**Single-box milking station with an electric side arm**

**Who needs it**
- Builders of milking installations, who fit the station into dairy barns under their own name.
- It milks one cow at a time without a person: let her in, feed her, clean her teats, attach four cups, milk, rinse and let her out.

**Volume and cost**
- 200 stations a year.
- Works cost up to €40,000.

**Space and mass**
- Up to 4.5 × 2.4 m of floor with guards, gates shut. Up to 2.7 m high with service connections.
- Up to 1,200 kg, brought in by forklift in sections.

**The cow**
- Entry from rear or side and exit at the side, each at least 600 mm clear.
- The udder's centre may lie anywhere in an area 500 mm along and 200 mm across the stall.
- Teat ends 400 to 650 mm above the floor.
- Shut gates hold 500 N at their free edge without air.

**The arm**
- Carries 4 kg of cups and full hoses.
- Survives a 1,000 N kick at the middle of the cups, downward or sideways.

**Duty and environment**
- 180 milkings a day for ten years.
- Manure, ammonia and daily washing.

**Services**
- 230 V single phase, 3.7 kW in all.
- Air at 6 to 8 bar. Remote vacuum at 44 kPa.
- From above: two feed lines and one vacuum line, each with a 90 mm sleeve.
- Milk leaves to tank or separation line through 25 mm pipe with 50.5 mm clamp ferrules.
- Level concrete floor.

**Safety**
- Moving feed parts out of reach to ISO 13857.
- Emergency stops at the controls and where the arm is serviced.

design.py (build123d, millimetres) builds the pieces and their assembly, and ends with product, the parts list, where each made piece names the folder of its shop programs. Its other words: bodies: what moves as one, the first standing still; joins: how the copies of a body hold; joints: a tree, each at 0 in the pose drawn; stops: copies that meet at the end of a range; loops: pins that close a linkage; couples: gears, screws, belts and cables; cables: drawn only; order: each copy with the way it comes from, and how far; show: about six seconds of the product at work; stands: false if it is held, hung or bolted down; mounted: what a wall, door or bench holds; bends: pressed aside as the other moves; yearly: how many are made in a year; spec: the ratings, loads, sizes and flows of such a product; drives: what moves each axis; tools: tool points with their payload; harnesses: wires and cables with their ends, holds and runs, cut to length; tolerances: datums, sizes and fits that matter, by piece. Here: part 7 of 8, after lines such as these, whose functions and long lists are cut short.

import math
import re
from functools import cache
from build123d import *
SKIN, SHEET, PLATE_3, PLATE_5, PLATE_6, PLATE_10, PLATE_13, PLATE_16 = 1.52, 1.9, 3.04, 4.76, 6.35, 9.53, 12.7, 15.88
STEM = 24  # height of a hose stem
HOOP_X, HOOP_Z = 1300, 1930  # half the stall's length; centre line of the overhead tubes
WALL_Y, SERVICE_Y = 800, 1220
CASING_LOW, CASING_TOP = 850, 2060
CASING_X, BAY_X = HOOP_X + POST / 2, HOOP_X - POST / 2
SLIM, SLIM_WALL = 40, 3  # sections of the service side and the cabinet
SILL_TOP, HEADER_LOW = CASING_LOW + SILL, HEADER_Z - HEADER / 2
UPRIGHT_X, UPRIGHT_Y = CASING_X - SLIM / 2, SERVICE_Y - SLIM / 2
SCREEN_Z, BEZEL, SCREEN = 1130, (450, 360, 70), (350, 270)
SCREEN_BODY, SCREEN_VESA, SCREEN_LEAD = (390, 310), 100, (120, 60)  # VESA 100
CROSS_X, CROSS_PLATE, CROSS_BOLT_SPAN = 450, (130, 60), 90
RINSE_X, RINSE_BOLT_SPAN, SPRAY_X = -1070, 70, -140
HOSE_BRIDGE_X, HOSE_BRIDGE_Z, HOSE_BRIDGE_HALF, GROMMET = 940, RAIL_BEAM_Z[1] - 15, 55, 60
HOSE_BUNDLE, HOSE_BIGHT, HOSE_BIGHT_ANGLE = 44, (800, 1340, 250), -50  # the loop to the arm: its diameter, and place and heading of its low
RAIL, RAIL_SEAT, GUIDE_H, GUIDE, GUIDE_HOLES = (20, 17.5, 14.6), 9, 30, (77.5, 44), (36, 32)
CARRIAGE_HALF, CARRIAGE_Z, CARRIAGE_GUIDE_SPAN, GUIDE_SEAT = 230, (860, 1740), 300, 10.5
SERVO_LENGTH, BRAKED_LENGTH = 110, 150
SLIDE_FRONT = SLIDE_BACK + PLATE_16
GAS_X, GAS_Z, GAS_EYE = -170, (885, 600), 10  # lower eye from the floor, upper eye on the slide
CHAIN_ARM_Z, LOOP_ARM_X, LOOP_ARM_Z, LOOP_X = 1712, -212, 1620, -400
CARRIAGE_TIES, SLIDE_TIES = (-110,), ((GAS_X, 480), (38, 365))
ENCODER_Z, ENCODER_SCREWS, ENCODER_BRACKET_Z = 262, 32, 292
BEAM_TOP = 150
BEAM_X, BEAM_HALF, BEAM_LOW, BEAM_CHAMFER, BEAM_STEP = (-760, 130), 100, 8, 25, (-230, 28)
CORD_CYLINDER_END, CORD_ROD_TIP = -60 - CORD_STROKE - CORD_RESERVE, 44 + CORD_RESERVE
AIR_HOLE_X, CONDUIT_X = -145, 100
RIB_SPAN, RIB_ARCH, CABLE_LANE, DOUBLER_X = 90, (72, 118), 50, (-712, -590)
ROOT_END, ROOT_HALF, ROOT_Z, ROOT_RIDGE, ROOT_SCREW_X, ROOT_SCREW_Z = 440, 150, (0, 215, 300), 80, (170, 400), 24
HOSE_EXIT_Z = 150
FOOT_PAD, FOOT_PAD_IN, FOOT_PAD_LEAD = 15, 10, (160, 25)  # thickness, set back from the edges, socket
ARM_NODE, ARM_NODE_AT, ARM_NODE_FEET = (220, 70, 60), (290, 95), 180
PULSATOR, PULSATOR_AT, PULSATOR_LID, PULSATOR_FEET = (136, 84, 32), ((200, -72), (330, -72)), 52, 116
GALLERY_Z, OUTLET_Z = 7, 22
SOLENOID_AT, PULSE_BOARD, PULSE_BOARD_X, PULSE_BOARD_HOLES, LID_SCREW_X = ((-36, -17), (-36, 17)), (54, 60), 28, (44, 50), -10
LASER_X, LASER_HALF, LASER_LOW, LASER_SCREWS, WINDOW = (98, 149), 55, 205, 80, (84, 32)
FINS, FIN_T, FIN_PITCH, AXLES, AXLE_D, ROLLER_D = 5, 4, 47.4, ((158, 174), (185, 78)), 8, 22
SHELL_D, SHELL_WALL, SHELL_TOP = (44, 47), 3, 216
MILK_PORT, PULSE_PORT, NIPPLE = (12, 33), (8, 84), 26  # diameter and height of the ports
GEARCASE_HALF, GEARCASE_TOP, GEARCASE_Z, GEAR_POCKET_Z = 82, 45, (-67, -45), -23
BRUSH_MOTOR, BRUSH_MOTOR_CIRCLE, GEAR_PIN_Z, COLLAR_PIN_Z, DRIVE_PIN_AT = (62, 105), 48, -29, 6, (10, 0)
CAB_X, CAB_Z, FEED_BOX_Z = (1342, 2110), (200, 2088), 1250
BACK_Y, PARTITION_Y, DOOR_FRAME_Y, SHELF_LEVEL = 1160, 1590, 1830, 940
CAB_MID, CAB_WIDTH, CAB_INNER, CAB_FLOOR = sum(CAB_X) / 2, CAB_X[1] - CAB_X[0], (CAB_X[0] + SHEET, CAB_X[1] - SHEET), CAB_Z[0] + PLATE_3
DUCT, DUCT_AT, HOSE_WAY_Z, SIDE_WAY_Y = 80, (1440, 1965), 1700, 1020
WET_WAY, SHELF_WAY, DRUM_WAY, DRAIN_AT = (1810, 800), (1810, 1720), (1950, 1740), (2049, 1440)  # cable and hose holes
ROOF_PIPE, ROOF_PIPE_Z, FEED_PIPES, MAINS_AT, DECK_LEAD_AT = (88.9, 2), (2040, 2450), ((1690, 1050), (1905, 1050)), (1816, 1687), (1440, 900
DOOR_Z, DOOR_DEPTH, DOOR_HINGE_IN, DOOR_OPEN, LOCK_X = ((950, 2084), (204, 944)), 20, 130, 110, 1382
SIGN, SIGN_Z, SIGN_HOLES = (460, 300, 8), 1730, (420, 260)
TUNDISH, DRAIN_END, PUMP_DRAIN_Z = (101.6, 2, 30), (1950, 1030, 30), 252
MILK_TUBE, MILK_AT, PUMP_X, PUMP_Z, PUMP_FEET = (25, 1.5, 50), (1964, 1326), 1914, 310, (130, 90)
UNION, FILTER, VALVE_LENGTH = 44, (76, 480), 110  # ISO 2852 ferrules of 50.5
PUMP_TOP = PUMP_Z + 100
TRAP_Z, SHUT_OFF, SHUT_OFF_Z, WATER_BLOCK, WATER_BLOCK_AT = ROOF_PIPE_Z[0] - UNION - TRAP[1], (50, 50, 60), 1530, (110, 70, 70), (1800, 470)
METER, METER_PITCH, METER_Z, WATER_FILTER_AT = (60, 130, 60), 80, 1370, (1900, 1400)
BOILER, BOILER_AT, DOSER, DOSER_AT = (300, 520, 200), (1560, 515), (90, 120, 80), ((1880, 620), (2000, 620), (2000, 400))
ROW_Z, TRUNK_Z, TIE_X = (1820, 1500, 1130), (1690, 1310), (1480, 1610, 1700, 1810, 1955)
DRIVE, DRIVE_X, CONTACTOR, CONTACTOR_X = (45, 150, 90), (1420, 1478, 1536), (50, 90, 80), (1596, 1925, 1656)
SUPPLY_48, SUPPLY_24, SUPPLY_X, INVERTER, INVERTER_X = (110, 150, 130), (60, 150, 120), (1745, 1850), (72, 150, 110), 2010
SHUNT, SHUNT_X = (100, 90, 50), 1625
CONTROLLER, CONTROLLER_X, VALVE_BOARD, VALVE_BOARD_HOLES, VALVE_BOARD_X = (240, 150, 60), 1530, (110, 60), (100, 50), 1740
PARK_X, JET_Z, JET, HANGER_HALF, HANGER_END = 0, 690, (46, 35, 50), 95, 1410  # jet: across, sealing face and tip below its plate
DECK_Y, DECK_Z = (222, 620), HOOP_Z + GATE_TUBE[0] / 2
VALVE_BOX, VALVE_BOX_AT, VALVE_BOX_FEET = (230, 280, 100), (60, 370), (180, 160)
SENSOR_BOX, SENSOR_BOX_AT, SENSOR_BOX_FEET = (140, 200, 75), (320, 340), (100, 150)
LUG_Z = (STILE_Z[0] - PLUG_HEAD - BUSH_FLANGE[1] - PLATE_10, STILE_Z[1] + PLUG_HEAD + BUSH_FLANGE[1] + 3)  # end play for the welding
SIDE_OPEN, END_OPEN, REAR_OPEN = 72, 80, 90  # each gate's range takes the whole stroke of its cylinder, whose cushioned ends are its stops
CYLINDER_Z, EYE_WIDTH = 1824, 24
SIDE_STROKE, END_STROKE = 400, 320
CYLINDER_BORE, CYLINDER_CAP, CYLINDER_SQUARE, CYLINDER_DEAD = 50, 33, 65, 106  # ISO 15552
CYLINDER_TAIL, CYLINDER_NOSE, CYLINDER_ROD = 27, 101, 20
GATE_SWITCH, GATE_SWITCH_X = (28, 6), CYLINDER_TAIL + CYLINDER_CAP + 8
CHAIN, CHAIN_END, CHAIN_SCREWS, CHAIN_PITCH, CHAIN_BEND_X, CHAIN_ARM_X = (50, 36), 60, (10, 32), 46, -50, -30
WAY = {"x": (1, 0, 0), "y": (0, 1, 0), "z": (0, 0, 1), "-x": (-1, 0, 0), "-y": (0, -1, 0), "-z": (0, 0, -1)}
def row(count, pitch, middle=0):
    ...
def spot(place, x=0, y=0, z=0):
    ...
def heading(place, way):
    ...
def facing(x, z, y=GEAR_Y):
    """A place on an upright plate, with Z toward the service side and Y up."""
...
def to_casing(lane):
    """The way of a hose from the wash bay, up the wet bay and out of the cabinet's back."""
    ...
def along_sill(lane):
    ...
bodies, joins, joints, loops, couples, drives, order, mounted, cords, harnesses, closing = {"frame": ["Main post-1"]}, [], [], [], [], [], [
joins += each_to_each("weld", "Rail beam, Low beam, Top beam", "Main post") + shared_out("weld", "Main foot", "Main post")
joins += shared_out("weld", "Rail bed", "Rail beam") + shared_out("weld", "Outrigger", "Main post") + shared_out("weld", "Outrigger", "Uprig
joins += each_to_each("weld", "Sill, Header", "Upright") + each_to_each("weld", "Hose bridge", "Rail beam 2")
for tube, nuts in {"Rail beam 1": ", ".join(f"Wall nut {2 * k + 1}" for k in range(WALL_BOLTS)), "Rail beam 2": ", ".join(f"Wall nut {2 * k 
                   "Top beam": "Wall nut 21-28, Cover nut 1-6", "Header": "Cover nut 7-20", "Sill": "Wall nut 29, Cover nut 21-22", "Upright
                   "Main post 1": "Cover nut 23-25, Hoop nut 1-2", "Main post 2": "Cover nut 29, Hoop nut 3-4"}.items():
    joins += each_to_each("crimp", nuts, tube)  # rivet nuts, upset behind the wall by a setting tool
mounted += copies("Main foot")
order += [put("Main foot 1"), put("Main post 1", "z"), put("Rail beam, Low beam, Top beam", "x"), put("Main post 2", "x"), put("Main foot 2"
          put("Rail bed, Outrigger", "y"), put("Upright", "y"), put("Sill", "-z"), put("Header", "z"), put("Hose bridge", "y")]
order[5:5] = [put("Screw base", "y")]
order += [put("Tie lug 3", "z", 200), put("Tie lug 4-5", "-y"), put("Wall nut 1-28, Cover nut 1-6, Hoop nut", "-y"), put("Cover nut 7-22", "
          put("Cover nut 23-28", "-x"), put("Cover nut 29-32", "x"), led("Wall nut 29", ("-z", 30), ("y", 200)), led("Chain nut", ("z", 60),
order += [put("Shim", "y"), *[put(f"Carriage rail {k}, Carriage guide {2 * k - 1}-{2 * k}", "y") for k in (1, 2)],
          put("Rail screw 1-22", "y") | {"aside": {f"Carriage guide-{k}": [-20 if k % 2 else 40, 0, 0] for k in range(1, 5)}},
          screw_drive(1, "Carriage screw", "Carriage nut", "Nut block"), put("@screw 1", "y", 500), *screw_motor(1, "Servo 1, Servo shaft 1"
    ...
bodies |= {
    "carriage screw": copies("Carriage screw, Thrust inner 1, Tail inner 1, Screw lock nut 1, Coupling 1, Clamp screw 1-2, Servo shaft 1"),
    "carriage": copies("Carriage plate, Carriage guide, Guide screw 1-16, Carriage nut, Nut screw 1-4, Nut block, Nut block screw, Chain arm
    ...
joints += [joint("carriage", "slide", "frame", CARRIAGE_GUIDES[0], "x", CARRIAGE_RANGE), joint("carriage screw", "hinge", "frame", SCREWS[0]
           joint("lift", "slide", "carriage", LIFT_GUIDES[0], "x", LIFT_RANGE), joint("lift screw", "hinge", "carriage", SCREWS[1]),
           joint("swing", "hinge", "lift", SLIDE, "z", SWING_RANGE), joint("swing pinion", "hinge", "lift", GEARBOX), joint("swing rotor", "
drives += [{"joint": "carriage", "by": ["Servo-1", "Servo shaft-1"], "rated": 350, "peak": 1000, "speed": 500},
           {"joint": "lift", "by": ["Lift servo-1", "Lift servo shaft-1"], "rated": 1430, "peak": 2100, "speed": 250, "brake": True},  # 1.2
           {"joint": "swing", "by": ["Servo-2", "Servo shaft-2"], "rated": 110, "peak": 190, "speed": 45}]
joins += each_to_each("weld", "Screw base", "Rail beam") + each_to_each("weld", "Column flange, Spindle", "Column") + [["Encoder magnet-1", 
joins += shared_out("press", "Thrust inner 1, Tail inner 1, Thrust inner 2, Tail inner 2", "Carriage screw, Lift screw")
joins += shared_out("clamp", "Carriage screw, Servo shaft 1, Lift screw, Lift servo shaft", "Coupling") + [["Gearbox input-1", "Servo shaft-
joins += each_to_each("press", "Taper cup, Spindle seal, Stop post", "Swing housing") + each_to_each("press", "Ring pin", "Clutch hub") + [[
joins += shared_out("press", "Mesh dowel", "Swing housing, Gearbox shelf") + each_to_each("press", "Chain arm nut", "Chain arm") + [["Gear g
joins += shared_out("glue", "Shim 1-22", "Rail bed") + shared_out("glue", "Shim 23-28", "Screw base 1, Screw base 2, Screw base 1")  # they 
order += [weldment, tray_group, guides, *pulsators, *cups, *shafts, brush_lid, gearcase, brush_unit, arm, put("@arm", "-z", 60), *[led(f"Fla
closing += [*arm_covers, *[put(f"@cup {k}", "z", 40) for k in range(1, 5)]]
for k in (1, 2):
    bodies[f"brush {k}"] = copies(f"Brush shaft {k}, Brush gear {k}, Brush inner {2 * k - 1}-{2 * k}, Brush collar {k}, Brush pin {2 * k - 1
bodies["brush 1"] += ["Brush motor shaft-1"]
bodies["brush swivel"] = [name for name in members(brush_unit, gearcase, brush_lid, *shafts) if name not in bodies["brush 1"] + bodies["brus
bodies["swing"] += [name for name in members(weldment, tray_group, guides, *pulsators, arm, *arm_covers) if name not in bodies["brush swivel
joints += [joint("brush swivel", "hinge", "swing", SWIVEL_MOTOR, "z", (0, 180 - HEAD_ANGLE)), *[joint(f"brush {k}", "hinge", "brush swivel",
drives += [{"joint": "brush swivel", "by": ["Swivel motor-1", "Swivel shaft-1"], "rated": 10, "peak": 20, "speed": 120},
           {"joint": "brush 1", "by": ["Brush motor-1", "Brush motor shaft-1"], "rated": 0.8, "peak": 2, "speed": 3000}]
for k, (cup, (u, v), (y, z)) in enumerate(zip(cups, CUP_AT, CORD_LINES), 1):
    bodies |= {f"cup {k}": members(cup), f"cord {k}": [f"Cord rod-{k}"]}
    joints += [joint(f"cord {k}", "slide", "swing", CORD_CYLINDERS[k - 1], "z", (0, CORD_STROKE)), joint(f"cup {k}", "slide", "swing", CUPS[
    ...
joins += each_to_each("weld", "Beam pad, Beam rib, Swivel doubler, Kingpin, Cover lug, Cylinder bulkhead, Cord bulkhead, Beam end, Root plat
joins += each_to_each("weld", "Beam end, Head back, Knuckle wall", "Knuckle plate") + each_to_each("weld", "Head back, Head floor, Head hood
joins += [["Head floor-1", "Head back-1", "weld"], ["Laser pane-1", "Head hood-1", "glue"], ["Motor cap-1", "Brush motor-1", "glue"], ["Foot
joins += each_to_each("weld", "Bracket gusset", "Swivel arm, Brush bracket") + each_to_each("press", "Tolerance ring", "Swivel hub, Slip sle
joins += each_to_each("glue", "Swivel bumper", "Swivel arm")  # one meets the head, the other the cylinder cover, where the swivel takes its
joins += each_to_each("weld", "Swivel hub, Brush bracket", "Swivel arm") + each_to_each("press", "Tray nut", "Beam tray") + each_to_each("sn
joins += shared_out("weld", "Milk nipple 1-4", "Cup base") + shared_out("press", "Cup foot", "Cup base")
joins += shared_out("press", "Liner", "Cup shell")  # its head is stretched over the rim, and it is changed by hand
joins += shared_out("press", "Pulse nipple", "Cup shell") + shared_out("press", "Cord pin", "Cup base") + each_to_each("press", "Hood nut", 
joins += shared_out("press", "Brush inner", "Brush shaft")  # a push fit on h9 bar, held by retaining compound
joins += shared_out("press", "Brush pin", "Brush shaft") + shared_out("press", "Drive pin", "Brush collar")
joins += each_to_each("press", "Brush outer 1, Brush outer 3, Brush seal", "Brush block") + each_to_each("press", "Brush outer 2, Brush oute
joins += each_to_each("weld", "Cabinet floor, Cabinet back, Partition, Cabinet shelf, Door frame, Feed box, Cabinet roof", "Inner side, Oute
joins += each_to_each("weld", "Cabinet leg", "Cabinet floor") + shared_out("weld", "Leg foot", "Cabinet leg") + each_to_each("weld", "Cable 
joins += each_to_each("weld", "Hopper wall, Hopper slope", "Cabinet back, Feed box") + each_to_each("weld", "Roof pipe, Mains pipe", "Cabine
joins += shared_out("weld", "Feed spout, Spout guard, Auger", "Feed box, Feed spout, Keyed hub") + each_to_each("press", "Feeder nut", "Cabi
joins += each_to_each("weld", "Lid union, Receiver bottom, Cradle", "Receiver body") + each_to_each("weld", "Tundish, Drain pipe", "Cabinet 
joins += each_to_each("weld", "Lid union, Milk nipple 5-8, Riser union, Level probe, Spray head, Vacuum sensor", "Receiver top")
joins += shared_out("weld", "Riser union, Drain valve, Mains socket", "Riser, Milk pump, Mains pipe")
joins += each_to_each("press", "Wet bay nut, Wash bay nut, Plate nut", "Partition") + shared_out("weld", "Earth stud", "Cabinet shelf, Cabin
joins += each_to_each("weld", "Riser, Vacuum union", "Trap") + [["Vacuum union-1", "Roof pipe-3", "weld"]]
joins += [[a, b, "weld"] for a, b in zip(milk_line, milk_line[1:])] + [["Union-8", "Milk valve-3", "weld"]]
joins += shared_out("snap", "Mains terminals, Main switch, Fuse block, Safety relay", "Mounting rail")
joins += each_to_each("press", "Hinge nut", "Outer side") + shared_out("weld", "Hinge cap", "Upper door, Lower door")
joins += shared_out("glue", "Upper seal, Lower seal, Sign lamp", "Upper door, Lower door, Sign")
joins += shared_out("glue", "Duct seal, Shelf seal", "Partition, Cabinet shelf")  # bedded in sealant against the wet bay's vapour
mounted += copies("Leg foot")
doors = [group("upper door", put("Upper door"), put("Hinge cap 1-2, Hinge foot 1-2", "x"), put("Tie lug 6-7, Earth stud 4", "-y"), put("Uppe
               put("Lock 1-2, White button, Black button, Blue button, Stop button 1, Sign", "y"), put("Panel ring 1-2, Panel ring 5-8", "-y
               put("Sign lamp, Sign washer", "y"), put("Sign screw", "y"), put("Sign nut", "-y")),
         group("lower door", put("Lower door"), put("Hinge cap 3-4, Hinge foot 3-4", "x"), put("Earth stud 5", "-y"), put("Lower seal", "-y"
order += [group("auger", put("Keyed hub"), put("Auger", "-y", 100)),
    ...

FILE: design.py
          group("cabinet", put("Cabinet floor"), put("Tundish", "z"), put("Cabinet leg, Drain pipe", "-z"), put("Leg foot", "-z"), put("Cabinet back, Door frame", "z"), put("@partition", "z"), put("@duct", "z", 200), put("@shelf", "-x", 800),
                put("Feeder nut", "-y"), put("Hopper wall", "-y"), put("Hopper slope", "-y"), put("Feed box", "-y", 400), put("Feed spout", "-y", 220), put("Spout guard", "-y"), put("Inner side", "-x"), put("@outer side", "x"),
                put("Cabinet roof", "z"), put("Roof pipe, Mains pipe, Conduit gland 1", "z"), put("Mains socket", "z"), put("Mains gland", "z"),
                led("Conduit nut 1", ("-z", 140), ("y", 100), ("-x", 300)), put("Grommet 1-2", "y", 300), put("Grommet 3", "-z", 250)),
          put("Bundle grommet 2", "-z"), put("Cabinet shim", "x"), put("@cabinet", "x", 200), put("Cabinet screw", "x", 900), led("@feeder", ("y", 365), ("x", 700)), led("Feeder screw 5-8", ("y", 100), ("x", 700)),
          led("Quarter meter, Shut-off valve, Water filter, Tie mount 12-13", ("-y", 50), ("x", 800)), led("Unit screw 1-20", ("-y", 15), ("x", 20), ("-y", 200), ("x", 800)), led("@receiver", ("-y", 6), ("x", 900)),
          led("Unit screw 21-24", ("-y", 390), ("x", 800)), led("@pump", ("y", 5), ("z", 50), ("x", 400)), put("Pump screw", "-z", 40),
          *[put(name, "x", 400) for name in ("Vacuum union", "Union 5", "Union 1", "Milk valve 1", "Union 6", "Milk filter", "Union 2", "Milk valve 2", "Union 4")],
          put("Delivery pipe", "z", 1000), *[put(name, "z") for name in ("Pipe grommet", "Union 7", "Milk valve 3", "Union 3")], put("Union 8", "y"),
          put("Boiler, Dosing pump, Spray pump, Water valves, Spacer 3-6", "y", 300), put("Unit screw 25-34", "y", 300), put("@gear plate", "y", 300), put("Plate screw", "y", 300),
          *[step for k in (1, 2) for step in (put(f"Duct seal {k}", "y", 300), led(f"Shelf seal {k}", ("z", 50), ("y", 200)))]]
for k, name in enumerate(("upper door", "lower door")):
    latches = {f"latch {n}": [f"Lock cam-{n}"] for n in (2 * k + 1, 2 * k + 2)}
    bodies |= {name: [copy for copy in members(doors[k]) if copy not in copies("Hinge foot, Lock cam")], **latches}
    joints += [joint(name, "hinge", "frame", DOOR_HINGES[2 * k], "-z", (0, DOOR_OPEN), after=dict.fromkeys(latches, 90))]
    joints += [joint(f"latch {n}", "hinge", name, LOCKS[n - 1], "z", (0, 90), holds_by=[f"Lock cam-{n}", f"Lock-{n}"]) for n in (2 * k + 1, 2 * k + 2)]
closing += [*doors, *[led("@" + leaf["group"], ("x", 20), ("y", 80)) for leaf in doors], put("Hinge screw", "x")]
bodies["feed"] = copies("Feed shaft, Keyed hub, Hub washer 2, Hub screw 2, Auger")
joints += [joint("feed", "hinge", "frame", FEEDER)]
drives += [{"joint": "feed", "by": ["Feed motor-1", "Feed shaft-1"], "rated": 10, "peak": 20, "speed": 120}]


# Cup rinse and kerb
mounted += copies("Kerb plate")
order += [group("cup rinse", put("Rinse hanger"), put("Rinse jet", "-z"), put("Jet stem", "z")), put("@cup rinse", "y"), put("Hanger bolt", "y"),
          led("Brush nozzle", ("-z", 30), ("y", 200)), put("Kerb plate", "y", 600)]


# Casing
joins += shared_out("press", "Panel nut", "Narrow panel 1, Wide panel, Screen panel, Narrow panel 2")
joins += [["Screen bezel-1", "Touch screen-1", "glue"]]  # sealing tape round the glass
joins += shared_out("snap", "Roof grommet", "Rear roof sheet, Front roof sheet")
order += [put("Wall sheet", "-y"), put("Wall screw", "-y"), put("End sheet", "-x"), put("End screw", "-x"),
          group("rear panel", put("Narrow panel 1"), put("Panel nut 1-2", "z")), group("wide panel", put("Wide panel"), put("Panel nut 3-4", "z")),
          group("screen panel", put("Screen panel"), put("Panel nut 5-6", "z"), put("Touch screen", "y"), put("Screen screw", "-y"), put("Screen bezel", "y", 120),
                put("Stop collar 2", "y"), put("Stop button 2", "y"), put("Panel ring 9", "-y")),
          group("front panel", put("Narrow panel 2"), put("Panel nut 7-8", "z"))]
closing += [*[put(f"@{name} panel", "y", 700) for name in ("rear", "wide", "screen", "front")], put("Sill screw", "-z"), put("Panel screw", "y"),
            put("Rear roof sheet, Roof sheet, Front roof sheet", "z", 200), put("Roof screw 1-6, Roof grommet", "-y"), put("Roof screw 7-12", "y")]


# Stall frame, gates and guards: TIG welded
joins += shared_out("weld", "Stall foot", "Hoop 1, Centre post, Hoop 2") + each_to_each("weld", "Top rail, Post cap, Tube lug 1-4", "Centre post")
joins += [join for names in ("Top rail", "Hoop tie", "Hoop plate") for join in shared_out("weld", names, "Hoop")] + shared_out("weld", "Hoop tie", "Hoop plate")
joins += shared_out("weld", "Cross tube", "Top rail") + shared_out("weld", "Cross plate", "Cross tube") + each_to_each("weld", "Anchor bar, Deck", "Cross tube")
joins += each_to_each("weld", "Tube lug 5-6", "Hoop 1") + each_to_each("weld", "Gate post 3-4", "Anchor bar") + shared_out("weld", "Crank post 3-4", "Cylinder bracket")
joins += shared_out("weld", "Post lug, Plate lug", "Main post 1, Main post 1, Main post 2, Hoop plate 2")
joins += shared_out("press", "Hinge bush", "Tube lug, Post lug, Plate lug") + shared_out("clamp", "Gate switch", "Side cylinder, End cylinder") + [["Rail post-1", "Top rail-1", "weld"]]
joins += shared_out("weld", "Side frame, Rear frame, Head frame", "Stile") + shared_out("weld", "Stile plug", "Stile")
joins += shared_out("weld", "Side bar, Rear bar", "Side frame, Rear frame") + shared_out("weld", "Side bar, Rear bar", "Stile 1-4") + each_to_each("weld", "Head bar", "Head frame, Stile 5")
joins += each_to_each("weld", "Flank rail", "Side frame 2, Stile 2") + shared_out("weld", "Gate clevis", "Side frame") + shared_out("weld", "Gate post 1-2", "Gate clevis")
joins += shared_out("weld", "Rear crank 2, Rear crank 1, Head crank", "Stile 3-5") + shared_out("weld", "Crank post 1-2, Crank post 5", "Rear crank 1, Head crank, Rear crank 2")
joins += each_to_each("weld", "Trough shell, Trough pan, Head bar 1-2", "Trough cheek") + each_to_each("weld", "Trough shell, Feed chute", "Trough neck")
joins += shared_out("weld", "Guard foot", "Guard post") + shared_out("weld", "Guard cap", "Guard post") + each_to_each("weld", "Guard rail", "Guard post 1-2")
mounted += copies("Stall foot, Guard foot")


def gate(name, k, frame, bars, *more):
    return group(name, put(frame), put(bars, "-x", 1200, GATES[k - 1]), put(f"Stile {k}", "-x", 80, GATES[k - 1]),
                 put(f"Stile plug {2 * k - 1}", "-z"), put(f"Stile plug {2 * k}", "z"), *more)


gates = [gate("exit gate", 1, "Side frame 1", "Side bar 1-5", put("Gate clevis 1", "z"), put("Gate post 1", "y")),
         gate("entry gate", 2, "Side frame 2", "Side bar 6-10", put("Gate clevis 2", "z"), put("Gate post 2", "y"), put("Flank rail", "y")),
         gate("outer leaf", 3, "Rear frame 1", "Rear bar 1-5", put("Rear crank 2", "z"), put("Crank post 5", "z")),
         gate("rear gate", 4, "Rear frame 2", "Rear bar 6-10", put("Rear crank 1", "z"), put("Crank post 1", "z")),
         gate("head gate", 5, "Head frame", "Head bar", put("Head crank", "z"), put("Crank post 2", "z"), put("Trough cheek", "x"), put("Trough pan", "x", 400),
              put("Trough shell", "x", 400), put("Trough neck", "z"), put("Feed chute", "z"))]
bodies |= {g["group"]: members(g) for g in gates}
for k, (g, pins) in enumerate(zip(gates, ("Clevis pin 1", "Clevis pin 2", "Eye pin 7", "Eye pin 3", "Eye pin 4")), 1):
    bodies[g["group"]] += copies(f"Hinge pin {k}, Hinge pin {k + 5}, {pins}")

joints += [joint("exit gate", "hinge", "frame", EXIT_GATE * Pos(0, 0, LUG_Z[0]), "-z", (0, SIDE_OPEN)), joint("entry gate", "hinge", "frame", ENTRY_GATE * Pos(0, 0, LUG_Z[0]), "z", (0, SIDE_OPEN)),
           joint("rear gate", "hinge", "frame", WALL_LEAF * Pos(0, 0, LUG_Z[0]), "-z", (0, REAR_OPEN)), joint("head gate", "hinge", "frame", HEAD_GATE * Pos(0, 0, LUG_Z[0]), "z", (0, END_OPEN)),
           joint("outer leaf", "hinge", "frame", OUTER_LEAF * Pos(0, 0, LUG_Z[0]), "z", (0, REAR_OPEN))]
order.insert(5, put("Post lug", "-y", 150))
order += [group("stall frame", put("Centre post"), put("Post cap", "y"), put("Tube lug 1-2", "x"), put("Tube lug 3-4", "-x"), put("Top rail 1", "-x"), put("Cross tube 1", "y"),
                put("Anchor bar", "x"), put("Cross tube 2", "x"), put("Top rail 2", "x", 1400), put("Hoop 1", "-x"), put("Hoop 2", "x"), put("Tube lug 5-6", "-x"),
                put("Hoop tie", "y"), put("Hoop plate, Cross plate", "y"), put("Plate lug", "x", 200), put("Stall foot, Gate post 3-4, Rail post", "-z"), put("Deck", "z")),
          put("@stall frame", "-y", 300), put("Hoop bolt", "-y"),
          group("rear anchor", put("Cylinder bracket 1"), put("Crank post 3", "z")), group("front anchor", put("Cylinder bracket 2"), put("Crank post 4", "z")),
          put("@rear anchor", "-y"), put("@front anchor", "-y"), put("Top bolt", "-y"), put("Gate valves, Cow sensor", "z"), put("Deck screw", "-z"),
          *[put(f"Hinge bush {k}", "z" if k % 2 else "-z", 30) for k in range(1, 11)], *gates,
          put("@exit gate", "-y", 400), put("@entry gate", "-y", 400), led("@rear gate", ("-x", 15), ("-y", 55), ("-x", 400)), put("@outer leaf", "-x", 400),
          led("@head gate", ("x", 100), ("-y", 60), ("x", 900)),
          put("Hinge pin 1-5", "-z", 40), put("Hinge pin 6-10", "z", 40)]
for k, (name, cylinder, rod) in enumerate(zip(("exit gate", "entry gate", "rear gate", "head gate", "outer leaf"), copies("Side cylinder, End cylinder"), copies("Side rod, End rod"))):
    bodies |= {f"{name} cylinder": [cylinder, f"Gate switch-{k + 1}"], f"{name} rod": [rod]}
    joints += [joint(f"{name} cylinder", "hinge", "frame", CYLINDERS[k]), joint(f"{name} rod", "slide", f"{name} cylinder", CYLINDERS[k], "x")]
    loops += [{"between": [f"{name} rod", name], "at": [*ROD_PINS[k][:2], CYLINDER_Z], "axis": WAY["z"]}]
    drives += [{"joint": name, "by": [cylinder, rod], "rated": 90, "peak": 120, "speed": 30}]  # 990 N of pull at 6 bar on the shortest lever, 132 mm; soft closing at 1.4 bar leaves 231 N, or 30 N m
    way_out = [("-y", 800)] if k < 2 else [("-y" if k < 4 else "y", 100), (("x", "-x")[k % 2], 80), ("z", 400)]
    order += [group(f"{name} drive", {"put": [cylinder, rod]}), led(f"@{name} drive", *way_out)]
order += [led("Eye pin 1-2", ("-z", 66), ("-y", 900)), put("Eye pin 3-6, Clevis pin", "z", 400), led("Eye pin 7", ("z", 45), ("x", 40), ("y", 40), ("z", 300)),
          led("Eye pin 8", ("-z", 66), ("y", 120), ("z", 500)), led("Gate switch", ("z", 35), ("-y", 1000)),
          group("trough guard", put("Guard foot 1"), put("Guard post 1", "z"), put("Guard rail", "x"), put("Guard post 2", "x"), put("Guard foot 2", "-z"), put("Guard cap 1-2", "z")),
          put("@trough guard", "-y", 300),
          *[step for k in (3, 4) for step in (group(f"guard {k}", put(f"Guard foot {k}"), put(f"Guard post {k}", "z"), put(f"Guard cap {k}", "z")), put(f"@guard {k}", "z"))]]


# Wiring
joins += shared_out("weld", "Tie lug", "Cable duct, Cable duct, Outrigger 4, Rail beam 2, Rail beam 2, Upper door, Upper door, Swivel arm, Beam, Beam")
bodies["carriage"] += copies("Chain end 2, Chain arm screw")
HERE = Location()
SERVO_CABLE = {"kind": "screened hybrid servo robot cable", "d": 9, "amps": 11}
ARM_BUS = {"kind": "screened robot cable, both 24 V rails and CAN", "d": 8, "amps": 7}
SENSOR_CABLE = {"kind": "4x0.25 screened robot cable", "d": 5.3, "amps": 0.5}
BUS_CABLE = {"kind": "8x0.25 screened cable", "d": 6.4, "amps": 1.5}
MOTOR_CABLE = {"kind": "5x0.34 robot cable", "d": 5.6, "amps": 2.5}
VALVE_CABLE = {"kind": "2x0.25 cable", "d": 4.2, "amps": 0.4}
PULSE_CABLE = {"kind": "4x0.25 cable", "d": 4.8, "amps": 0.4}
SWITCH_CABLE = {"kind": "3x0.14 robot cable", "d": 3, "amps": 0.02}
PUMP_CABLE = {"kind": "2x0.5 cable", "d": 4.8, "amps": 1.1}
AIR_4, AIR_6, AIR_8 = ({"kind": f"PU air hose {d} mm", "d": d} for d in (4, 6, 8))
FREE_LENGTHS = {  # mm, in the order of each harness's runs
    "Mains": [89, 380, 235, 240], "Power": [135, 95, 155, 195, 145, 130, 155, 165, 175, 140, 140, 170, 145, 130, 105, 160, 125],
    "Control": [135, 95, 115, 175, 145, 130, 155, 165, 175, 140, 170, 145, 150, 200, 175, 160], "Door": [290, 450, 130, 215, 315, 615, 275, 275, 250],
    "Field": [220, 220, 220, 220, 230, 650, 665, 445, 315, 305, 325, 290, 400, 240, 360, 1250, 335, 370, 235, 1010, 260, 425, 855, 662, 322, 300, 930, 380, 415, 385, 740, 325, 520, 455, 1150, 405, 430, 150],
    "Wet bay": [650, 160, 195, 440, 375, 355, 330, 305, 355, 330, 200, 205, 210, 210, 220, 60, 300, 395, 265, 335, 540, 185, 400, 455, 670, 285, 335, 350, 815, 380, 895, 675],
    "Meter link 1": [115], "Meter link 2": [115], "Meter link 3": [115], "Shut-off 1": [150], "Shut-off 2": [150], "Shut-off 3": [150], "Shut-off 4": [150],
    "Level": [395], "Body earth": [170], "Upper door earth": [350], "Lower door earth": [350], "Arm": [260, 275, 295, 315, 288, 622, 355, 350, 840],
    "Pulsator 1": [330], "Pulsator 2": [290], "Solenoid 1": [50], "Solenoid 2": [85], "Solenoid 3": [50], "Solenoid 4": [85], "Cord air 1": [735],
    "Cord air 2": [770], "Cord air 3": [745], "Cord air 4": [780], "Pay-out air 1": [470], "Pay-out air 2": [510], "Pay-out air 3": [495],
    "Pay-out air 4": [520], "Air supply": [103], "Gate air 1": [570], "Gate air 2": [980], "Gate shut 1": [550], "Gate air 3": [680], "Gate air 4": [1040],
    "Gate shut 2": [620], "Gate air 5": [870], "Gate air 6": [1270], "Gate shut 3": [940], "Gate air 7": [745], "Gate air 8": [1150], "Gate shut 4": [820],
    "Gate air 9": [810], "Gate air 10": [1210], "Gate shut 5": [825],
}
LIVE, NEUTRAL, EARTHED = "mm2 brown", "mm2 blue", "mm2 green-yellow"
ROW_UNITS = {"drive 1": ("Servo drive 1", DRIVES[0], DRIVE, 1), "drive 2": ("Servo drive 2", DRIVES[1], DRIVE, 1), "drive 3": ("Servo drive 3", DRIVES[2], DRIVE, 2),
             "K1": ("Contactor 1", CONTACTORS[0], CONTACTOR, 2), "K3": ("Contactor 3", CONTACTORS[2], CONTACTOR, 3),
             "48 V": ("Drive supply", SUPPLIES[0], SUPPLY_48, 3), "24 V": ("Control supply", SUPPLIES[1], SUPPLY_24, 4),
             "K2": ("Contactor 2", CONTACTORS[1], CONTACTOR, 5), "inverter": ("Inverter", INVERTER_AT, INVERTER, 5)}  # copy, place, size, nearest tie


def terminals(copy, place, y, x=0, z=22):
    return end(copy, "ferrule", place, (x, y, z), "y" if y > 0 else "-y", pitch=5)


def mains_cable(size, d, amps, live, neutral):
    return {"kind": f"3x{size} cable", "d": d, "cores": [[live, "1", "1", "brown", amps], [neutral, "2", "2", "blue", amps], ["PE", "3", "3", "green-yellow", 0]]}


def loom(name, side, units, more, wires):
    """Single wires along one row of tie mounts, to the top (side 1) or underside (-1) of the middle row."""
    first = len(TIE_X) * (side < 0)
    ends = {key: (terminals(copy, place, side * size[1] / 2, z=35), k) for key, (copy, place, size, k) in ROW_UNITS.items() if key in units} | more
    holds = {f"t{k}": tied(f"Tie mount {first + k}", TIE_MOUNTS[first + k - 1], (0, 0, 17 + side), "x") for k in range(1, len(TIE_X) + 1)}
    runs = [[f"t{k}", f"t{k + 1}"] for k in range(1, len(TIE_X))] + [[f"t{k}", key] for key, (_, k) in ends.items()]
    return harness(name, "Safety relay", {key: at for key, (at, _) in ends.items()}, runs, holds, wires)


DRIVE_ENDS = ("drive 1", "drive 2", "drive 3")
harnesses += [
    harness("Mains", "Plate screw",
            {"supply": {"by": "open", "at": spot(GLANDS[3], z=100), "out": WAY["-z"]}, "jacket": {"by": "strip", "at": [*MAINS_AT, CAB_Z[1] - 20], "along": WAY["-z"]},
             "mains": terminals("Mains terminals", RAIL_UNITS[0], 42), "earth": end("Earth screw 2", "ring M6", EARTHS[1], (0, 0, 0), "y", row=WAY["y"])},
            [["supply", "gland"], ["gland", "jacket"], {"via": ["jacket", "mains"], "cover": "sleeve"}, ["jacket", "earth"]], {"gland": gripped("Mains gland", GLANDS[3])},
            [("L in", "jacket", "mains", f"4 {LIVE}", 16), ("N in", "jacket", "mains", f"4 {NEUTRAL}", 16), ("PE", "jacket", "earth", f"4 {EARTHED}")],
            [(mains_cable(4, 13, 16, "L in", "N in"), "supply", "jacket")]),
    loom("Power", 1, ROW_UNITS, {"mains": (terminals("Mains terminals", RAIL_UNITS[0], -42) | {"pitch": 4.6}, 4), "switch": (terminals("Main switch", RAIL_UNITS[1], -42), 5),
                                 "earth": (end("Earth screw 1", "ring M6", EARTHS[0], (0, 0, 0), "-y", row=WAY["y"]), 4), "shunt": (terminals("Shunt regulator", SHUNT_AT, -SHUNT[1] / 2), 3)},
         [("L in", "mains", "switch", f"4 {LIVE}", 16), ("N in", "mains", "switch", f"4 {NEUTRAL}", 16), ("L", "switch", "mains", f"4 {LIVE}", 16), ("N", "switch", "mains", f"4 {NEUTRAL}", 16),
          *[(net, "mains", unit, f"1.5 {wire}", amps) for unit, amps in (("48 V", 5), ("24 V", 2), ("inverter", 4), ("K2", 8.7)) for net, wire in (("L", LIVE), ("N", NEUTRAL))],
          *[("PE", "mains", unit, f"2.5 {EARTHED}") for unit in ("48 V", "24 V", "inverter", "earth")], ("+48V", "48 V", "K1", "6 mm2 red", 20), ("+48V K1", "K1", "K3", "6 mm2 red", 20),
          *[wire for drive in DRIVE_ENDS for wire in (("+48V safe", "K3", drive, "4 mm2 red", 11), ("GND", "48 V", drive, "4 mm2 black", 11))],
          ("+48V safe", "K3", "shunt", "4 mm2 red", 1.5), ("GND", "48 V", "shunt", "4 mm2 black", 1.5)]),
    loom("Control", -1, set(ROW_UNITS) - {"48 V"}, {"controller": (terminals("Controller", CONTROLLER_AT, CONTROLLER[1] / 2, z=35), 2), "board": ({"board": "Valve board-1", "ref": "J1"}, 3),
                                                    "fuses": (terminals("Fuse block", RAIL_UNITS[2], 42) | {"pitch": 4.6}, 4), "relay": (terminals("Safety relay", RAIL_UNITS[3], 42), 5)},
         [("+24V", "24 V", "fuses", "2.5 mm2 red", 12), ("GND", "24 V", "fuses", "2.5 mm2 black", 12), ("+24V", "fuses", "controller", "1.5 mm2 red", 4), ("GND", "fuses", "controller", "2.5 mm2 black", 10),
          ("+24V", "fuses", "K1", "1.5 mm2 red", 7), ("+24V K1", "K1", "K3", "1.5 mm2 red", 7), ("+24V safe", "K3", "controller", "1.5 mm2 red", 7),
          *[(f"feedback {k}", a, b, "0.5 mm2 orange", 0.01) for k, (a, b) in enumerate((("relay", "K1"), ("K1", "K3"), ("K3", "relay")), 1)],
          *[("quick stop", a, b, "0.5 mm2 orange", 0.03) for a, b in zip(("relay", *DRIVE_ENDS[::-1]), DRIVE_ENDS[::-1])],
          *[(net, "fuses", unit, f"0.5 mm2 {colour}", 0.5) for unit in ("relay", *DRIVE_ENDS) for net, colour in (("+24V", "red"), ("GND", "black"))],
          ("VIN", "fuses", "board.1", "AWG22 red", 1.7), ("GND", "fuses", "board.2", "AWG22 black", 1.7), *[(f"IN{k}", "controller", f"board.{k + 2}", "AWG24 white", 0.01) for k in range(1, 6)],
          *[(f"{unit} on", "relay", unit, "0.5 mm2 orange", 0.2) for unit in ("K1", "K3")], ("GND", "K1", "K3", "0.5 mm2 black", 0.2),
          ("pump on", "relay", "inverter", "0.5 mm2 orange", 0.1), ("stopped", "relay", "controller", "0.5 mm2 orange", 0.01),
          ("heat", "controller", "K2", "0.5 mm2 white", 0.2), *[("GND", "fuses", unit, "0.5 mm2 black", 0.2) for unit in ("K1", "K2", "inverter")],
          *[(net, a, b, f"AWG24 {colour}", 0.05) for a, b in zip(("controller", *DRIVE_ENDS), (*DRIVE_ENDS, "inverter")) for net, colour in (("CAN H", "yellow"), ("CAN L", "green"))]]),
    harness("Door", "@upper door",
            {**{key: end(f"{key.title()} button", "ferrule", at, (0, 0, -42), "-z", pitch=4) for key, at in zip(("white", "black", "blue", "stop"), BUTTONS)},
             "lamp": end("Sign lamp", "spring", SIGN_AT, (0, SIGN[1] / 2 + 8, -GAS_EYE - 5), "-z", fitted_in_place=True), "relay": end("Safety relay", "pluggable 3.81 6", RAIL_UNITS[3], (0, 0, 100), keyed="coding pegs"),
             "controller": end("Controller", "pluggable 3.81 8", CONTROLLER_AT, (-100, 50, CONTROLLER[2]), keyed="coding pegs")},
            [["lamp", "top"], ["top", "door"], *[[key, "door"] for key in ("white", "black", "blue")], {"via": ["door", (1830, 1760, 1080), "plate"], "cover": "grey spiral"},
             *[{"via": run, "cover": "ties"} for run in (["stop", "door"], ["plate", "relay"], ["plate", "controller"])]],
            {"top": on_lug(6, 4), "door": on_lug(7, 9), "plate": tied("Tie mount 11", TIE_MOUNTS[-1], (0, 0, 16.5), "x")},
            [*[(net, "relay", "stop", "0.5 mm2 flex orange", 0.05) for net in ("S11", "S12", "S21", "S22")], *[(net, "relay", "blue", "0.5 mm2 flex blue", 0.05) for net in ("S33", "S34")],
             *[(net, "controller", key, "0.5 mm2 flex white", 0.2) for key, nets in (("white", ("+24V", "start", "ready lamp", "GND")), ("black", ("+24V", "pause")), ("lamp", ("+24V", "GND"))) for net in nets]]),
    harness("Field", "Plate screw",
            {**{key: end(f"Servo {key}", "pluggable 5.08 8", at, (0, 25, DRIVE[2]), row=WAY["z"], keyed="coding pegs") for key, at in zip(DRIVE_ENDS, DRIVES)},
             **{f"port {k}": end("Controller", "M12 power" if k == 1 else "M12 8", CONTROLLER_AT, (125 - 25 * k, 50, CONTROLLER[2]), keyed="labels") for k in range(1, 6)},
             **{key: end(copy, "M17", at, (0, 0, -length - 12), "-z") for key, copy, at, length in zip(("carriage", "lift", "swing"), ("Servo 1", "Lift servo", "Servo 2"), SERVOS, (SERVO_LENGTH, BRAKED_LENGTH, SERVO_LENGTH))},
             "encoder": end("Swing encoder", "M12 4", SLIDE, (0, 0, ENCODER_Z + PLATE_3 + 36)), "screen": end("Touch screen", "M12 8", SCREEN_AT, (*SCREEN_LEAD, BEZEL[2] - 45)),
             "node": end("Arm node", "M12 power", NODE, (90, -18, ARM_NODE[2]), fitted_in_place=True), "arm air": end("Arm node", "fitting", NODE, (65, -18, ARM_NODE[2])),
             "valves": end("Gate valves", "M12 8", VALVES, (VALVE_BOX[0] / 2 - 3, 110, 40), "x"), "air": end("Gate valves", "fitting", VALVES, (VALVE_BOX[0] / 2 - 3, 110, 15), "x"),
             **{key: end("Safety relay", "pluggable 3.81 4", RAIL_UNITS[3], (x, 32, 86), keyed="coding pegs") for key, x in (("stop input", 11), ("pad input", -11))},
             "stop": end("Stop button 2", "screw", STOPS[1], (-10, 0, -30), "-x"), "pad": end("Foot pad", "M8 4", ARM, (*FOOT_PAD_LEAD, 10), fitted_in_place=True),
             "sensor": end("Cow sensor", "M12 8", Pos(*SENSOR_BOX_AT, DECK_Z), (0, SENSOR_BOX[1] / 2 - 3, 35), "y")},
            [*[[f"port {k}", "low"] for k in range(1, 6)], *[[key, (1900, 1700, 1250), (1560, 1720, 1262), "low"] for key in ("stop input", "pad input")],
             ["low", "high"], *[[key, "high"] for key in DRIVE_ENDS], ["high", "duct in"], ["duct in", "duct out"], ["duct out", "casing"],
             ["duct out", "roof"], {"via": ["roof", (1300, 880, 2210), (1050, 840, 2075), (650, 820, 2075), "deck"], "cover": "conduit 17"}, *[["deck", key] for key in ("valves", "air", "sensor")],
             ["casing", (1150, 1180, 1500), "panel"], ["panel", "screen"], ["panel", "stop"], ["casing", (1130, 930, 1500), "carriage"], ["casing", "beam"], ["beam", "rail"], ["rail", "chain"], {"via": ["chain", "chain arm"], "chain": True},
             ["chain arm", spot(MAST, 170, -40, 1910), "lift"], ["chain arm", spot(MAST, 100, -70, 1830), spot(MAST, 20, -30, 1860), "mast"], ["mast", "loop arm"],
             {"via": ["loop arm", spot(MAST, LOOP_X + 115, 56, 1280), "ear"], "cover": "blue spiral"}, ["ear", spot(SLIDE, -130, -40, 600), "swing"], ["ear", spot(SLIDE, -80, -45, 620), "encoder"],
             ["ear", spot(SLIDE, -60, -75, 590), "slide"], {"via": ["slide", spot(SLIDE, 112, -35, 240), spot(SLIDE, 115, 20, 100), "gland"], "cover": "conduit 17"},
             *[["gland", spot(ARM, 150, 15, 90), spot(ARM, 310, 60, 170), key] for key in ("node", "arm air")], ["gland", "pad"]],
            {"low": {"at": [1470, 1790, 1350], "along": WAY["z"]}, "high": {"at": [DUCT_AT[0], 1770, 1780], "along": WAY["z"]}, "duct in": on_lug(1, 30), "duct out": on_lug(2, 30), "casing": on_lug(3, 28),
             "beam": on_lug(4, 22), "rail": on_lug(5, 22), "roof": gripped("Conduit gland 1", GLANDS[0]), "gland": gripped("Conduit gland 2", GLANDS[1]),
             "deck": tied("Cross tube 2", HERE, (CROSS_X, DECK_Y[1] + 30, DECK_Z + 9), "y"), "panel": stuck("Screen panel", HERE, (820, SERVICE_Y - 4, SCREEN_Z + SCREEN_LEAD[1]), "x"),
             **{key: tied(f"Chain end {k + 1}", CHAIN_ENDS[k], (CHAIN_END - 8, 0, CHAIN[1] / 2), "-x") for k, key in enumerate(("chain", "chain arm"))},
             "mast": tied("Carriage plate", MAST, (CARRIAGE_TIES[0], -12, CARRIAGE_Z[1] + 10), "x"),
             "loop arm": tied("Loop arm", MAST, (LOOP_X, GUIDE_H + PLATE_16 + 11, LOOP_ARM_Z - 15), "z"),
             **{key: tied("Lift plate", SLIDE, (x, SLIDE_FRONT + 12, z), "z") for key, (x, z) in zip(("ear", "slide"), SLIDE_TIES)}},
            cables=[*[(SERVO_CABLE, a, b) for a, b in zip(DRIVE_ENDS, ("carriage", "lift", "swing"))], (ARM_BUS, "port 1", "node"), (SENSOR_CABLE, "port 2", "encoder"),
                    (BUS_CABLE, "port 3", "screen"), (BUS_CABLE, "port 4", "valves"), (BUS_CABLE, "port 5", "sensor"), (AIR_6, "air", "arm air"),
                    (SENSOR_CABLE, "stop input", "stop"), (SENSOR_CABLE, "pad input", "pad")]),
    harness("Wet bay", "Plate screw",
            {"inverter": end("Inverter", "pluggable 5.08 4", INVERTER_AT, (0, 20, INVERTER[2])), "K2": end("Contactor 2", "ferrule", CONTACTORS[1], (0, 0, CONTACTOR[2]), pitch=10),
             "earth": end("Earth screw 4", "ring M6", EARTHS[3], (0, 0, 0), "y", row=WAY["y"]), "jacket": {"by": "strip", "at": [1900, 1760, 1380], "along": WAY["-z"]},
             **{f"port {k}": end("Controller", "M12 5", CONTROLLER_AT, (-25 * ((k - 6) % 4), 5 - 45 * (k > 9), CONTROLLER[2]), keyed="labels") for k in range(6, 12)},
             "drain": end("Drain valve", "M8 3", PUMP_DRAIN, (-55, 16, 30), "y"), "vacuum": end("Vacuum sensor", "M12 4", LID_PORTS[1], (0, 0, 60)),
             "water": end("Water valves", "M12 5", WATER_VALVES, (35, WATER_BLOCK[1] / 2, 45), "y"),
             **{f"J{k}": {"board": "Valve board-1", "ref": f"J{k}", "keyed": "labels"} for k in range(2, 7)}, "boiler": end("Boiler", "lead", facing(*BOILER_AT, PARTITION_Y), (-BOILER[0] / 2, 130, 130), "-x"),
             **{key: end(copy, "lead", at, (0, DOSER[1] / 2, 60), "y") for key, copy, at in zip(("doser 1", "doser 2", "spray"), ("Dosing pump 1", "Dosing pump 2", "Spray pump"), DOSERS)},
             **{f"valve {k}": end(f"Milk valve {k}", "M8 3", at, (-125, 0, VALVE_LENGTH / 2), "-x", keyed="labels") for k, at in enumerate(MILK_VALVES, 1)},
             "pump": end("Milk pump", "M17", HERE, (PUMP_X, MILK_AT[1] + 140, PUMP_TOP)), "meters": end("Quarter meter 4", "M8 5", METERS[3], (15, -30, METER[2])),
             "feeder": end("Feed motor", "M12 5", FEEDER, WORM_PLUG, "x")},
            [["inverter", (1960, 1790, 1330), "above"], ["K2", "jacket"], ["earth", "jacket"],
             *[[key, "above"] for key in ("jacket", "port 6", "port 7", "port 8", "port 9", "port 10", "port 11", "J2", "J3", "J4", "J5", "J6")], ["above", "below"],
             *[["below", key] for key in ("boiler", "water", "doser 1", "doser 2")], ["below", (1930, 1740, 600), "spray"], ["below", "wall"],
             *[["wall", key] for key in ("pump", "valve 1", "drain", "bay")], *[["bay", key] for key in ("valve 2", "meters")], ["bay", (1790, 1340, 1330), (1690, 1230, 1560), "feeder"], ["bay", "vacuum"],
             ["bay", (1790, 1560, 1550), "top"], ["top", (SERVICES_AT[0] - 10, SERVICES_AT[1], CAB_Z[1]), (1800, 1420, 2200), "valve 3"]],
            {"above": {"at": [*SHELF_WAY, SHELF_LEVEL + 30], "along": WAY["z"]}, "below": {"at": [*SHELF_WAY, SHELF_LEVEL - 30], "along": WAY["z"]},
             "wall": {"at": [WET_WAY[0], PARTITION_Y, WET_WAY[1]], "along": WAY["y"]},
             "bay": tied("Tie mount 12", WET_TIE_MOUNTS[0], (0, 0, 19), "x"), "top": tied("Tie mount 13", WET_TIE_MOUNTS[1], (0, 0, 14.5), "x")},
            [("L heat", "K2", "jacket", f"1.5 {LIVE}", 8.7), ("N heat", "K2", "jacket", f"1.5 {NEUTRAL}", 8.7), ("PE", "earth", "jacket", f"1.5 {EARTHED}")],
            cables=[({"kind": "4x1.5 screened cable", "d": 8.5, "amps": 3}, "inverter", "pump"), (mains_cable(1.5, 7.1, 8.7, "L heat", "N heat"), "jacket", "boiler"), (MOTOR_CABLE, "port 6", "meters"),
                    (MOTOR_CABLE, "port 7", "feeder"), (MOTOR_CABLE, "port 8", "water"), (PUMP_CABLE, "port 9", "spray"), (VALVE_CABLE, "port 10", "drain"), (SENSOR_CABLE, "port 11", "vacuum"),
                    *[(VALVE_CABLE, f"J{k}", key) for k, key in enumerate(("valve 1", "valve 2", "valve 3", "doser 1", "doser 2"), 2)]]),
    *[lead(f"Meter link {k}", "Unit screw 1", MOTOR_CABLE, end(f"Quarter meter {k}", "M8 5", METERS[k - 1], (15, -30, METER[2])), end(f"Quarter meter {k + 1}", "M8 5", METERS[k], (-15, 30, METER[2]))) for k in (1, 2, 3)],
    *[lead(f"Shut-off {k}", "Unit screw 21", VALVE_CABLE, end(f"Quarter meter {k}", "M8 3", METERS[k - 1], (15, 50, METER[2])), end(f"Shut-off valve {k}", "lead", at, (15, 0, SHUT_OFF[2]))) for k, at in enumerate(SHUT_OFFS, 1)],
    lead("Level", "Unit screw 21", SENSOR_CABLE, end("Quarter meter 1", "M8 5", METERS[0], (-15, 30, METER[2])), end("Level probe", "M12 4", PROBE, (0, 0, 60)), (1470, 1380, 1370)),

    *[harness(name, after, {"a": start, "b": end(f"Earth stud {k}", "ring M6", EARTH_STUDS[k - 1], (0, 0, 3), way, row=heading(EARTH_STUDS[k - 1], "z"))}, [["a", "b"]], wires=[("PE", "a", "b", "4 mm2 flex green-yellow")])
      for name, after, start, k, way in (("Body earth", "Plate screw", end("Earth screw 3", "ring M6", EARTHS[2], (0, 0, 0), "-y", row=WAY["y"]), 1, "-y"),
                                         ("Upper door earth", "@upper door", end("Earth stud 2", "ring M6", EARTH_STUDS[1], (0, 0, 3), "y", row=WAY["z"]), 4, "-y"),
                                         ("Lower door earth", "@lower door", end("Earth stud 3", "ring M6", EARTH_STUDS[2], (0, 0, 3), "-y", row=WAY["-z"]), 5, "y"))],
    harness("Arm", "Hub screw 1",
            {**{f"port {k}": end("Arm node", "M12 5", NODE, (24 * k - 38, 18, ARM_NODE[2]), keyed="labels") for k in (1, 2, 3)}, "laser": end("Laser", "M8 4", HEAD, (LASER_X[0] + 12, 0, LASER_LOW), "-z"),
             "swivel": end("Swivel motor", "M12 5", SWIVEL_MOTOR, WORM_PLUG, "x"), "brush": end("Brush motor", "screw", BRUSHES[0], (0, 0, GEARCASE_Z[0] - BRUSH_MOTOR[1]), "-z", fitted_in_place=True)},
            [*[[f"port {k}", spot(ARM, 235, 85, 170), spot(ARM, 150, CABLE_LANE, 115), "root"] for k in (1, 2, 3)], ["root", *[spot(ARM, -x, CABLE_LANE, RIB_ARCH[1] - 12) for x in row(2, RIB_SPAN)], "middle"], ["middle", "swivel"], ["middle", spot(ARM, -660, 45, 55), "gland"],
             ["gland", spot(SWIVEL, -55, 0, 310), "swivel arm"], ["swivel arm", spot(SWIVEL, 160, 0, 300), spot(SWIVEL, 230, 90, 345), "brush"], ["middle", spot(ARM, -700, 0, 45), spot(HEAD, 20, 0, 75), "laser"]],
            {"root": on_lug(10, 18), "swivel arm": on_lug(8, 6), "middle": on_lug(9, 18), "gland": gripped("Lead gland", GLANDS[2])},
            cables=[(SENSOR_CABLE, "port 1", "laser"), (MOTOR_CABLE, "port 2", "swivel"), (MOTOR_CABLE, "port 3", "brush")]),
    *[lead(f"Pulsator {k}", "Lid screw", PULSE_CABLE, end("Arm node", "M12 5", NODE, (24 * k + 34, 18, ARM_NODE[2]), keyed="labels"), {"board": f"Pulse board-{k}", "ref": "J1"}) for k in (1, 2)],
    *[harness(f"Solenoid {k}", "Root screw", {"board": {"board": f"Pulse board-{(k + 1) // 2}", "ref": f"J{3 - k % 2}", "keyed": "length"},
                                              "coil": end(f"Pulse valve {k}", "lead", PULSATORS[(k - 1) // 2] * Pos(*SOLENOID_AT[1 - k % 2], PULSATOR[2]), (15.5, 0, 26), "x")},
              [["board", "coil"]], wires=[("+24V", "board.1", "coil", "AWG24 red", 0.17), (f"OUT{2 - k % 2}", "board.2", "coil", "AWG24 black", 0.17)]) for k in range(1, 5)],
    *[lead(f"Cord air {k}", "Root screw", AIR_4, end("Arm node", "fitting", NODE, (-70, y, ARM_NODE[2])), end(f"Cord cylinder {k}", "fitting", at, (19, 0, -14), "-z"),
           spot(ARM, 135, y / 2 + 30, 110), spot(ARM, -80, y / 2 - 30, 105), spot(ARM, AIR_HOLE_X, y / 3 - 30, BEAM_TOP), spot(at, 19, 0, CORD_CYLINDER_END - 5)) for k, (at, y) in enumerate(zip(CORD_CYLINDERS, row(4, 16)), 1)],
    *[lead(f"Pay-out air {k}", "Root screw", AIR_4, end("Arm node", "fitting", NODE, (-92, y, ARM_NODE[2])), end(f"Cord cylinder {k}", "fitting", at, (0, 0, CORD_CYLINDER_END), "-z"),
           spot(ARM, 135, y / 2 + 30, 100), spot(ARM, -80, y / 2 - 30, 112), spot(ARM, AIR_HOLE_X + 8, y / 3 - 30, BEAM_TOP)) for k, (at, y) in enumerate(zip(CORD_CYLINDERS, row(4, 16)), 1)],
    lead("Air supply", "Deck screw", AIR_8, {"by": "open", "at": spot(VALVES, -70, 100, 200), "out": WAY["-z"]}, end("Gate valves", "fitting", VALVES, (-70, 100, VALVE_BOX[2])))]
for k, (cylinder, at, stroke, x) in enumerate(zip(("Side cylinder 1", "Side cylinder 2", "End cylinder 1", "End cylinder 2", "End cylinder 3"), CYLINDERS, 2 * [SIDE_STROKE] + 3 * [END_STROKE], (25, -25, -75, 75, -75))):
    side, face = math.copysign(1, x), VALVES * (Pos(0, VALVE_BOX[1] / 2 - 3) if k < 4 else Rot(0, 0, 90) * Pos(0, VALVE_BOX[0] / 2 - 3))
    for n, along in enumerate((CYLINDER_CAP / 2, CYLINDER_DEAD + stroke - CYLINDER_CAP / 2)):
        port = at * Pos(CYLINDER_TAIL + along, 0, CYLINDER_SQUARE / 2 + 12) * Rot(0, 0, 180 if n or k in (2, 3) else 90 * side)
        if k < 2:
            way = [(side * (260 - 130 * n), DECK_Y[1] + 55, HOOP_Z), spot(at, -70, 30 * side, 55)][:n + 1]
        elif k < 4:
            way = [(side * CROSS_X, 690 + 20 * n, DECK_Z + 45), spot(at, -60, 25 * side * n, 75)]
        else:
            way = [(-CROSS_X, 300 - 20 * n, DECK_Z + 45), spot(at, 60, -60, 60)][:n + 1]
        harnesses += [lead(f"Gate air {2 * k + n + 1}", "Eye pin 8", AIR_8, end("Gate valves", "fitting", face, (x + side * (20 * n - 10), 0, 40), "y"),
                           end(cylinder, "fitting", port, (8, 0, 0), "x"), *way)]
    harnesses += [lead(f"Gate shut {k + 1}", "Gate switch", SWITCH_CABLE, end("Gate valves", "M8 3", face, (x, 0, 65), "y", keyed="labels"),
                       end(f"Gate switch {k + 1}", "lead", GATE_SWITCHES[k], (GATE_SWITCH[0] - 4, 0, GATE_SWITCH[1] / 2)), *[(u, v, w + 12) for u, v, w in way])]

# Milk, vacuum and water hoses are pushed onto their stems and clipped; they are drawn along their way, without cut lengths
RUBBER, BLUE = "black rubber", "#1f62c9 plastic"
HOSE_HANGER, TUNDISH_Z = (HOSE_BRIDGE_X, SIDE_WAY_Y), CAB_FLOOR + TUNDISH[2]
# Both grommets grip the wrapped bundle; the 1790 mm between them hang in a loop that follows the arm.
cords += [hose(HOSE_BUNDLE, BLUE, way_point("swing", ARM, (ROOT_END - 15, 0, HOSE_EXIT_Z), "x"), way_point("swing", ARM, (ROOT_END + 30, 0, HOSE_EXIT_Z), "x"),
               way_point("frame", Pos(*HOSE_BIGHT) * Rot(0, 0, HOSE_BIGHT_ANGLE), (0, 0, 0), "x"),
               *fixed((*HOSE_HANGER, CASING_LOW, "z"), (*HOSE_HANGER, HOSE_WAY_Z - 140, "z"), (CASING_X - 10, SIDE_WAY_Y, HOSE_WAY_Z, "x"), (DUCT_AT[0], BACK_Y + 10, HOSE_WAY_Z, "y")))]
for k, lane in zip((1, 3, 4, 2), row(4, FIN_PITCH)):
    cup, meter, pulsator = CUPS[k - 1], METERS[k - 1], PULSATORS[(k - 1) // 2]
    for d, z, start, last in ((14, 0, (-12 - NIPPLE, 0, MILK_PORT[1]), way_point("swing", ARM, (ROOT_END - 15, -lane / 5, HOSE_EXIT_Z), "x")),
                              (11, 14, (SHELL_WALL + 1 - SHELL_D[0] / 2 - NIPPLE, 0, PULSE_PORT[1]), way_point("swing", pulsator, (-PULSATOR[0] / 2 - STEM, SOLENOID_AT[1 - k % 2][1], OUTLET_Z), "x"))):
        cords += [hose(d, RUBBER, way_point(f"cup {k}", cup, start, "-x"), way_point("swing", HEAD, (AXLES[1][0], lane, AXLES[1][1] + 19 + z), "-x"), way_point("swing", HEAD, (0, lane / 2, 45 + z), "-x"),
                       way_point("swing", ARM, (BEAM_X[0] + 20, -lane / 2, 45 + z), "x"), way_point("swing", ARM, (BEAM_X[1], 20 - lane / 3, 90 - z), "x"), last)]
    cords += [hose(14, RUBBER, *fixed((DUCT_AT[0] + 8 * k - 20, BACK_Y + 10, HOSE_WAY_Z, "y"), (DUCT_AT[0] + 16 * k - 40, 1420, HOSE_WAY_Z - 40, "y")), way_point("frame", SHUT_OFFS[k - 1], (0, SHUT_OFF[1], 40), "-y"),
                   way_point("frame", meter, (0, METER[1] / 2 + NIPPLE, 40), "-y")),
              hose(14, RUBBER, way_point("frame", meter, (0, -METER[1] / 2 - NIPPLE, 40), "-y"), way_point("frame", INLETS[k - 1], (0, 0, NIPPLE), "-z"))]
cords += [hose(11, RUBBER, way_point("swing", at, (SOLENOID_AT[0][0], PULSATOR[1] / 2 + STEM, GALLERY_Z), "y"), way_point("swing", at, (SOLENOID_AT[0][0], 76, 95), "z"),
               way_point("swing", ARM, (ROOT_END - 15, 0, HOSE_EXIT_Z - 12), "x")) for at in PULSATORS]
RINSE_LINE = (SERVICE_Y - SLIM - 8, SILL_TOP - 10)
cords += [hose(12, BLUE, *fixed((SERVICES_AT[0] + 8, SERVICES_AT[1], ROOF_PIPE_Z[1], "-z"), (SERVICES_AT[0] + 8, SERVICES_AT[1], 1500, "-z")), way_point("frame", WATER_FILTER, (62, 0, 82), "-x")),
          hose(12, BLUE, way_point("frame", WATER_FILTER, (-62, 0, 82), "-x"), *fixed((WATER_WAY[0], 1500, 1300, "-z"), (WATER_WAY[0], 1500, 420, "-z"), (WATER_WAY[0] - 8, PARTITION_Y, WATER_WAY[1] + 8, "y")),
               way_point("frame", WATER_VALVES, (45, -WATER_BLOCK[1] / 2, 50), "y")),
          *[hose(12, BLUE, way_point("frame", WATER_VALVES, (WATER_BLOCK[0] / 2, y, 40), "x"), way_point("frame", WATER_VALVES, (WATER_BLOCK_AT[0] - BOILER_AT[0] - BOILER[0] / 2, y, 40), "x")) for y in row(2, 36)],
          hose(10, BLUE, way_point("frame", WATER_VALVES, (10, -WATER_BLOCK[1] / 2, 50), "-y"), *to_casing(0), *along_sill(0), *fixed((RINSE_X + 150, *RINSE_LINE, "-x"))),
          hose(6, BLUE, way_point("frame", WATER_VALVES, (-25, -WATER_BLOCK[1] / 2, 50), "-y"), *to_casing(9), *along_sill(9),
               *fixed((SPRAY_X, RINSE_LINE[0], RINSE_LINE[1] - 9, "-x"), (SPRAY_X - 50, RINSE_LINE[0] - 5, CASING_LOW, "-z"), (SPRAY_X - 30, UPRIGHT_Y, CASING_LOW - 8, "x"), (SPRAY_X - 7, UPRIGHT_Y, CASING_LOW - 8, "x"))),
          *[hose(10, BLUE, *fixed((RINSE_X + 150, *RINSE_LINE, "-x"), ((x + RINSE_X) / 2, RINSE_LINE[0] - 10, CASING_LOW, "-z"), ((x + RINSE_X) / 2, SERVICE_Y, CASING_LOW - 50, "y"), (x, y, JET_Z + PLATE_5 + 24, "-z"))) for x, y in JETS]]
# Each pump draws from a drum on the floor; the dosing pumps feed the manifold, and the spray pump sends teat dip to the nozzle ahead of the cups.
PUMP_PORTS = 2 * [(-32, DOSER[2] + 14)] + [(-DOSER[1] / 2, 60)]
